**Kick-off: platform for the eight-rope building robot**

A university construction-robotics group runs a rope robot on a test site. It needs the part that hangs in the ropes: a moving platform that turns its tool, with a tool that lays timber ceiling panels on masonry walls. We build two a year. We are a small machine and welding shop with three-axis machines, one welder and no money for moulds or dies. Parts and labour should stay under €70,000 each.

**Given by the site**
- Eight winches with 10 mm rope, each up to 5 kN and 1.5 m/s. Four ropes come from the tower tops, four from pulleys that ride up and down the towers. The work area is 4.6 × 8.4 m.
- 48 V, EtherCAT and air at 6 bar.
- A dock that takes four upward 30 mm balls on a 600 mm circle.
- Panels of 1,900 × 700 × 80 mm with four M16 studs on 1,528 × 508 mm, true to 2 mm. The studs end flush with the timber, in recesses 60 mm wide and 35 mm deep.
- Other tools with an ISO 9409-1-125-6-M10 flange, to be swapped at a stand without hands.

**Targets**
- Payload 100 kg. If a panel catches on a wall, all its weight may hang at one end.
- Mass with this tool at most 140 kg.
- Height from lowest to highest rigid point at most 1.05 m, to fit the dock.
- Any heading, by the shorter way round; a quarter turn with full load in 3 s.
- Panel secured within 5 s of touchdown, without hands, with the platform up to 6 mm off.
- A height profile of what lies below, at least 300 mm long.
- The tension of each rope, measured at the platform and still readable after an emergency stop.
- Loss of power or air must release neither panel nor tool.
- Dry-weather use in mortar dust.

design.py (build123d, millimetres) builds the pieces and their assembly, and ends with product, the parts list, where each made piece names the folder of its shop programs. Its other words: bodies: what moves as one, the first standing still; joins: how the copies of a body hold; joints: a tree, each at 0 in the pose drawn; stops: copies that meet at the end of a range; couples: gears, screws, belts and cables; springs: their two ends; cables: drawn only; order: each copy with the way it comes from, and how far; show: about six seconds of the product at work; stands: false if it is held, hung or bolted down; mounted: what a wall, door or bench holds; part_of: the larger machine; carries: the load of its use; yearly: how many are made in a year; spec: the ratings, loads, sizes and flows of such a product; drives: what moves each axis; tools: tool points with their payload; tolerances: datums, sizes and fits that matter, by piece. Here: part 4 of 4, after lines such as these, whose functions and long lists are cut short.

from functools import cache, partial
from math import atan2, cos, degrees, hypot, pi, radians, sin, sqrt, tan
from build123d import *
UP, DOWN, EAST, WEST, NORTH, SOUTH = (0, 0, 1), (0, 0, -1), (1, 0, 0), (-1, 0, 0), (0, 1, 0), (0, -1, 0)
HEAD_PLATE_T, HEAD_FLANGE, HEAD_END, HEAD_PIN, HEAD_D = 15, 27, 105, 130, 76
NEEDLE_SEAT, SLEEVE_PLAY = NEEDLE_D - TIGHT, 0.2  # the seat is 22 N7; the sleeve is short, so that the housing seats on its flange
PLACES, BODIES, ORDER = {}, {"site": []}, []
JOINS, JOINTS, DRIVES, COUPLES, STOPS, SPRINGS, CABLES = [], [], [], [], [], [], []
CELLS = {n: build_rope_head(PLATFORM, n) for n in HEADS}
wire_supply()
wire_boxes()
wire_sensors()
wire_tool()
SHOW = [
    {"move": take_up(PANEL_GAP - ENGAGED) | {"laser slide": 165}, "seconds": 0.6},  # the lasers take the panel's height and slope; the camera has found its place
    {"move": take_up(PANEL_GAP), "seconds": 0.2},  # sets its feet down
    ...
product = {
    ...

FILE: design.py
    # Supply, from the main cabinet, which is left out:
    #   48 V, 45 A: the yellow cable (2 x 6 mm2), fused in the cabinet, to the breaker block in the front box. From there orange cables go to
    #     the converter in the right box (4 A), to the yaw servo drive (16 A) and, over slip ring and tool changer, to the tool's servos (25 A).
    #     A red one takes the same way to the tool's converter (4 A).
    #     It is a separated extra-low voltage, so the frame needs no earth. Each sheathed cable holds its own return core.
    #   24 V, 5 A: that converter, by the fuse board (4 x 2 A) and red leads to the four bus modules, and on to the yaw servo drive's logic
    #     and brake. The left bus module switches the lights.
    #   24 V, 5 A: the converter in the tool's box, for its terminals, sensors and camera, and the servos' logic, encoders and brakes (4 A).
    #   Bus: the grey cable to the front box, green cables from box to box, to the yaw servo drive and over slip ring and tool changer to the tool.
    #   Yaw motor (orange, 9 A), brake (black) and encoder (green): the yaw servo drive in the back box.
    #   Eight load cells (grey) and four home sensors (black): the nearest bus module.
    #   Four coupler servos with their own drivers, brakes and encoders (orange power, green bus; 5 A each, 15 A for one at a time),
    #     eight panel sensors, camera, tilt sensor, two lasers and the slide motor with its encoder (black): the tool's terminals.
    #   Stop: the site's stop buttons and gates reach the safety terminal over the bus. By black leads it takes the torque off the yaw drive
    #     and opens the 16 A and 25 A channels, and all brakes close by their springs. The slide motor's terminal hangs on the 25 A channel too.
    #     Both 4 A channels stay on, so the load cells and the tool's bus, sensors and encoders stay live while the winches ramp down.
    #     The anchor threads and the tool changer hold without power.
    #   Air, 6 bar: the blue coiled hose to two valves in series in the right box, and through the slip ring to the tool changer's release port.
    #     Either valve vents that port. The safety terminal switches and watches each by a lead of its own, and opens them only while the
    #     stand sensor reads the tool's stand or, to take a tool up, while both tool-present sensors in the changer's master find none.
    #     The stand, lock and tool-present sensors reach it on two channels each, by a black lead over the slip ring.
    "cables": CABLES,
    "order": ORDER,
    "show": SHOW,
    "carries": [{"on": [f"Coupler socket-{k}" for k in range(1, 5)], "newtons": 1000}],
    "tolerances": {
        "Head shaft": {"features": [{"at": [0, 0, HEAD_PIN], "d": NEEDLE_SEAT, "size": [-0.008, 0.013]}]},  # 22 N7
        "together": [["Top plate", "Upper head rail"]],
    },
    "stands": False,
    "part_of": "cable-driven construction robot",
    "mounted": ["Wall block-1", "Wall block-2"],  # bedded on the courses below
    "spec": {
        "grams": 110000,
        "volts": 48,
        "loads": [{"on": f"Rope end-{n}", "newtons": 5000, "way": CELLS[n].way(UP)} for n in (1, 3, 5, 7)],  # the highest rope tension
    },
}
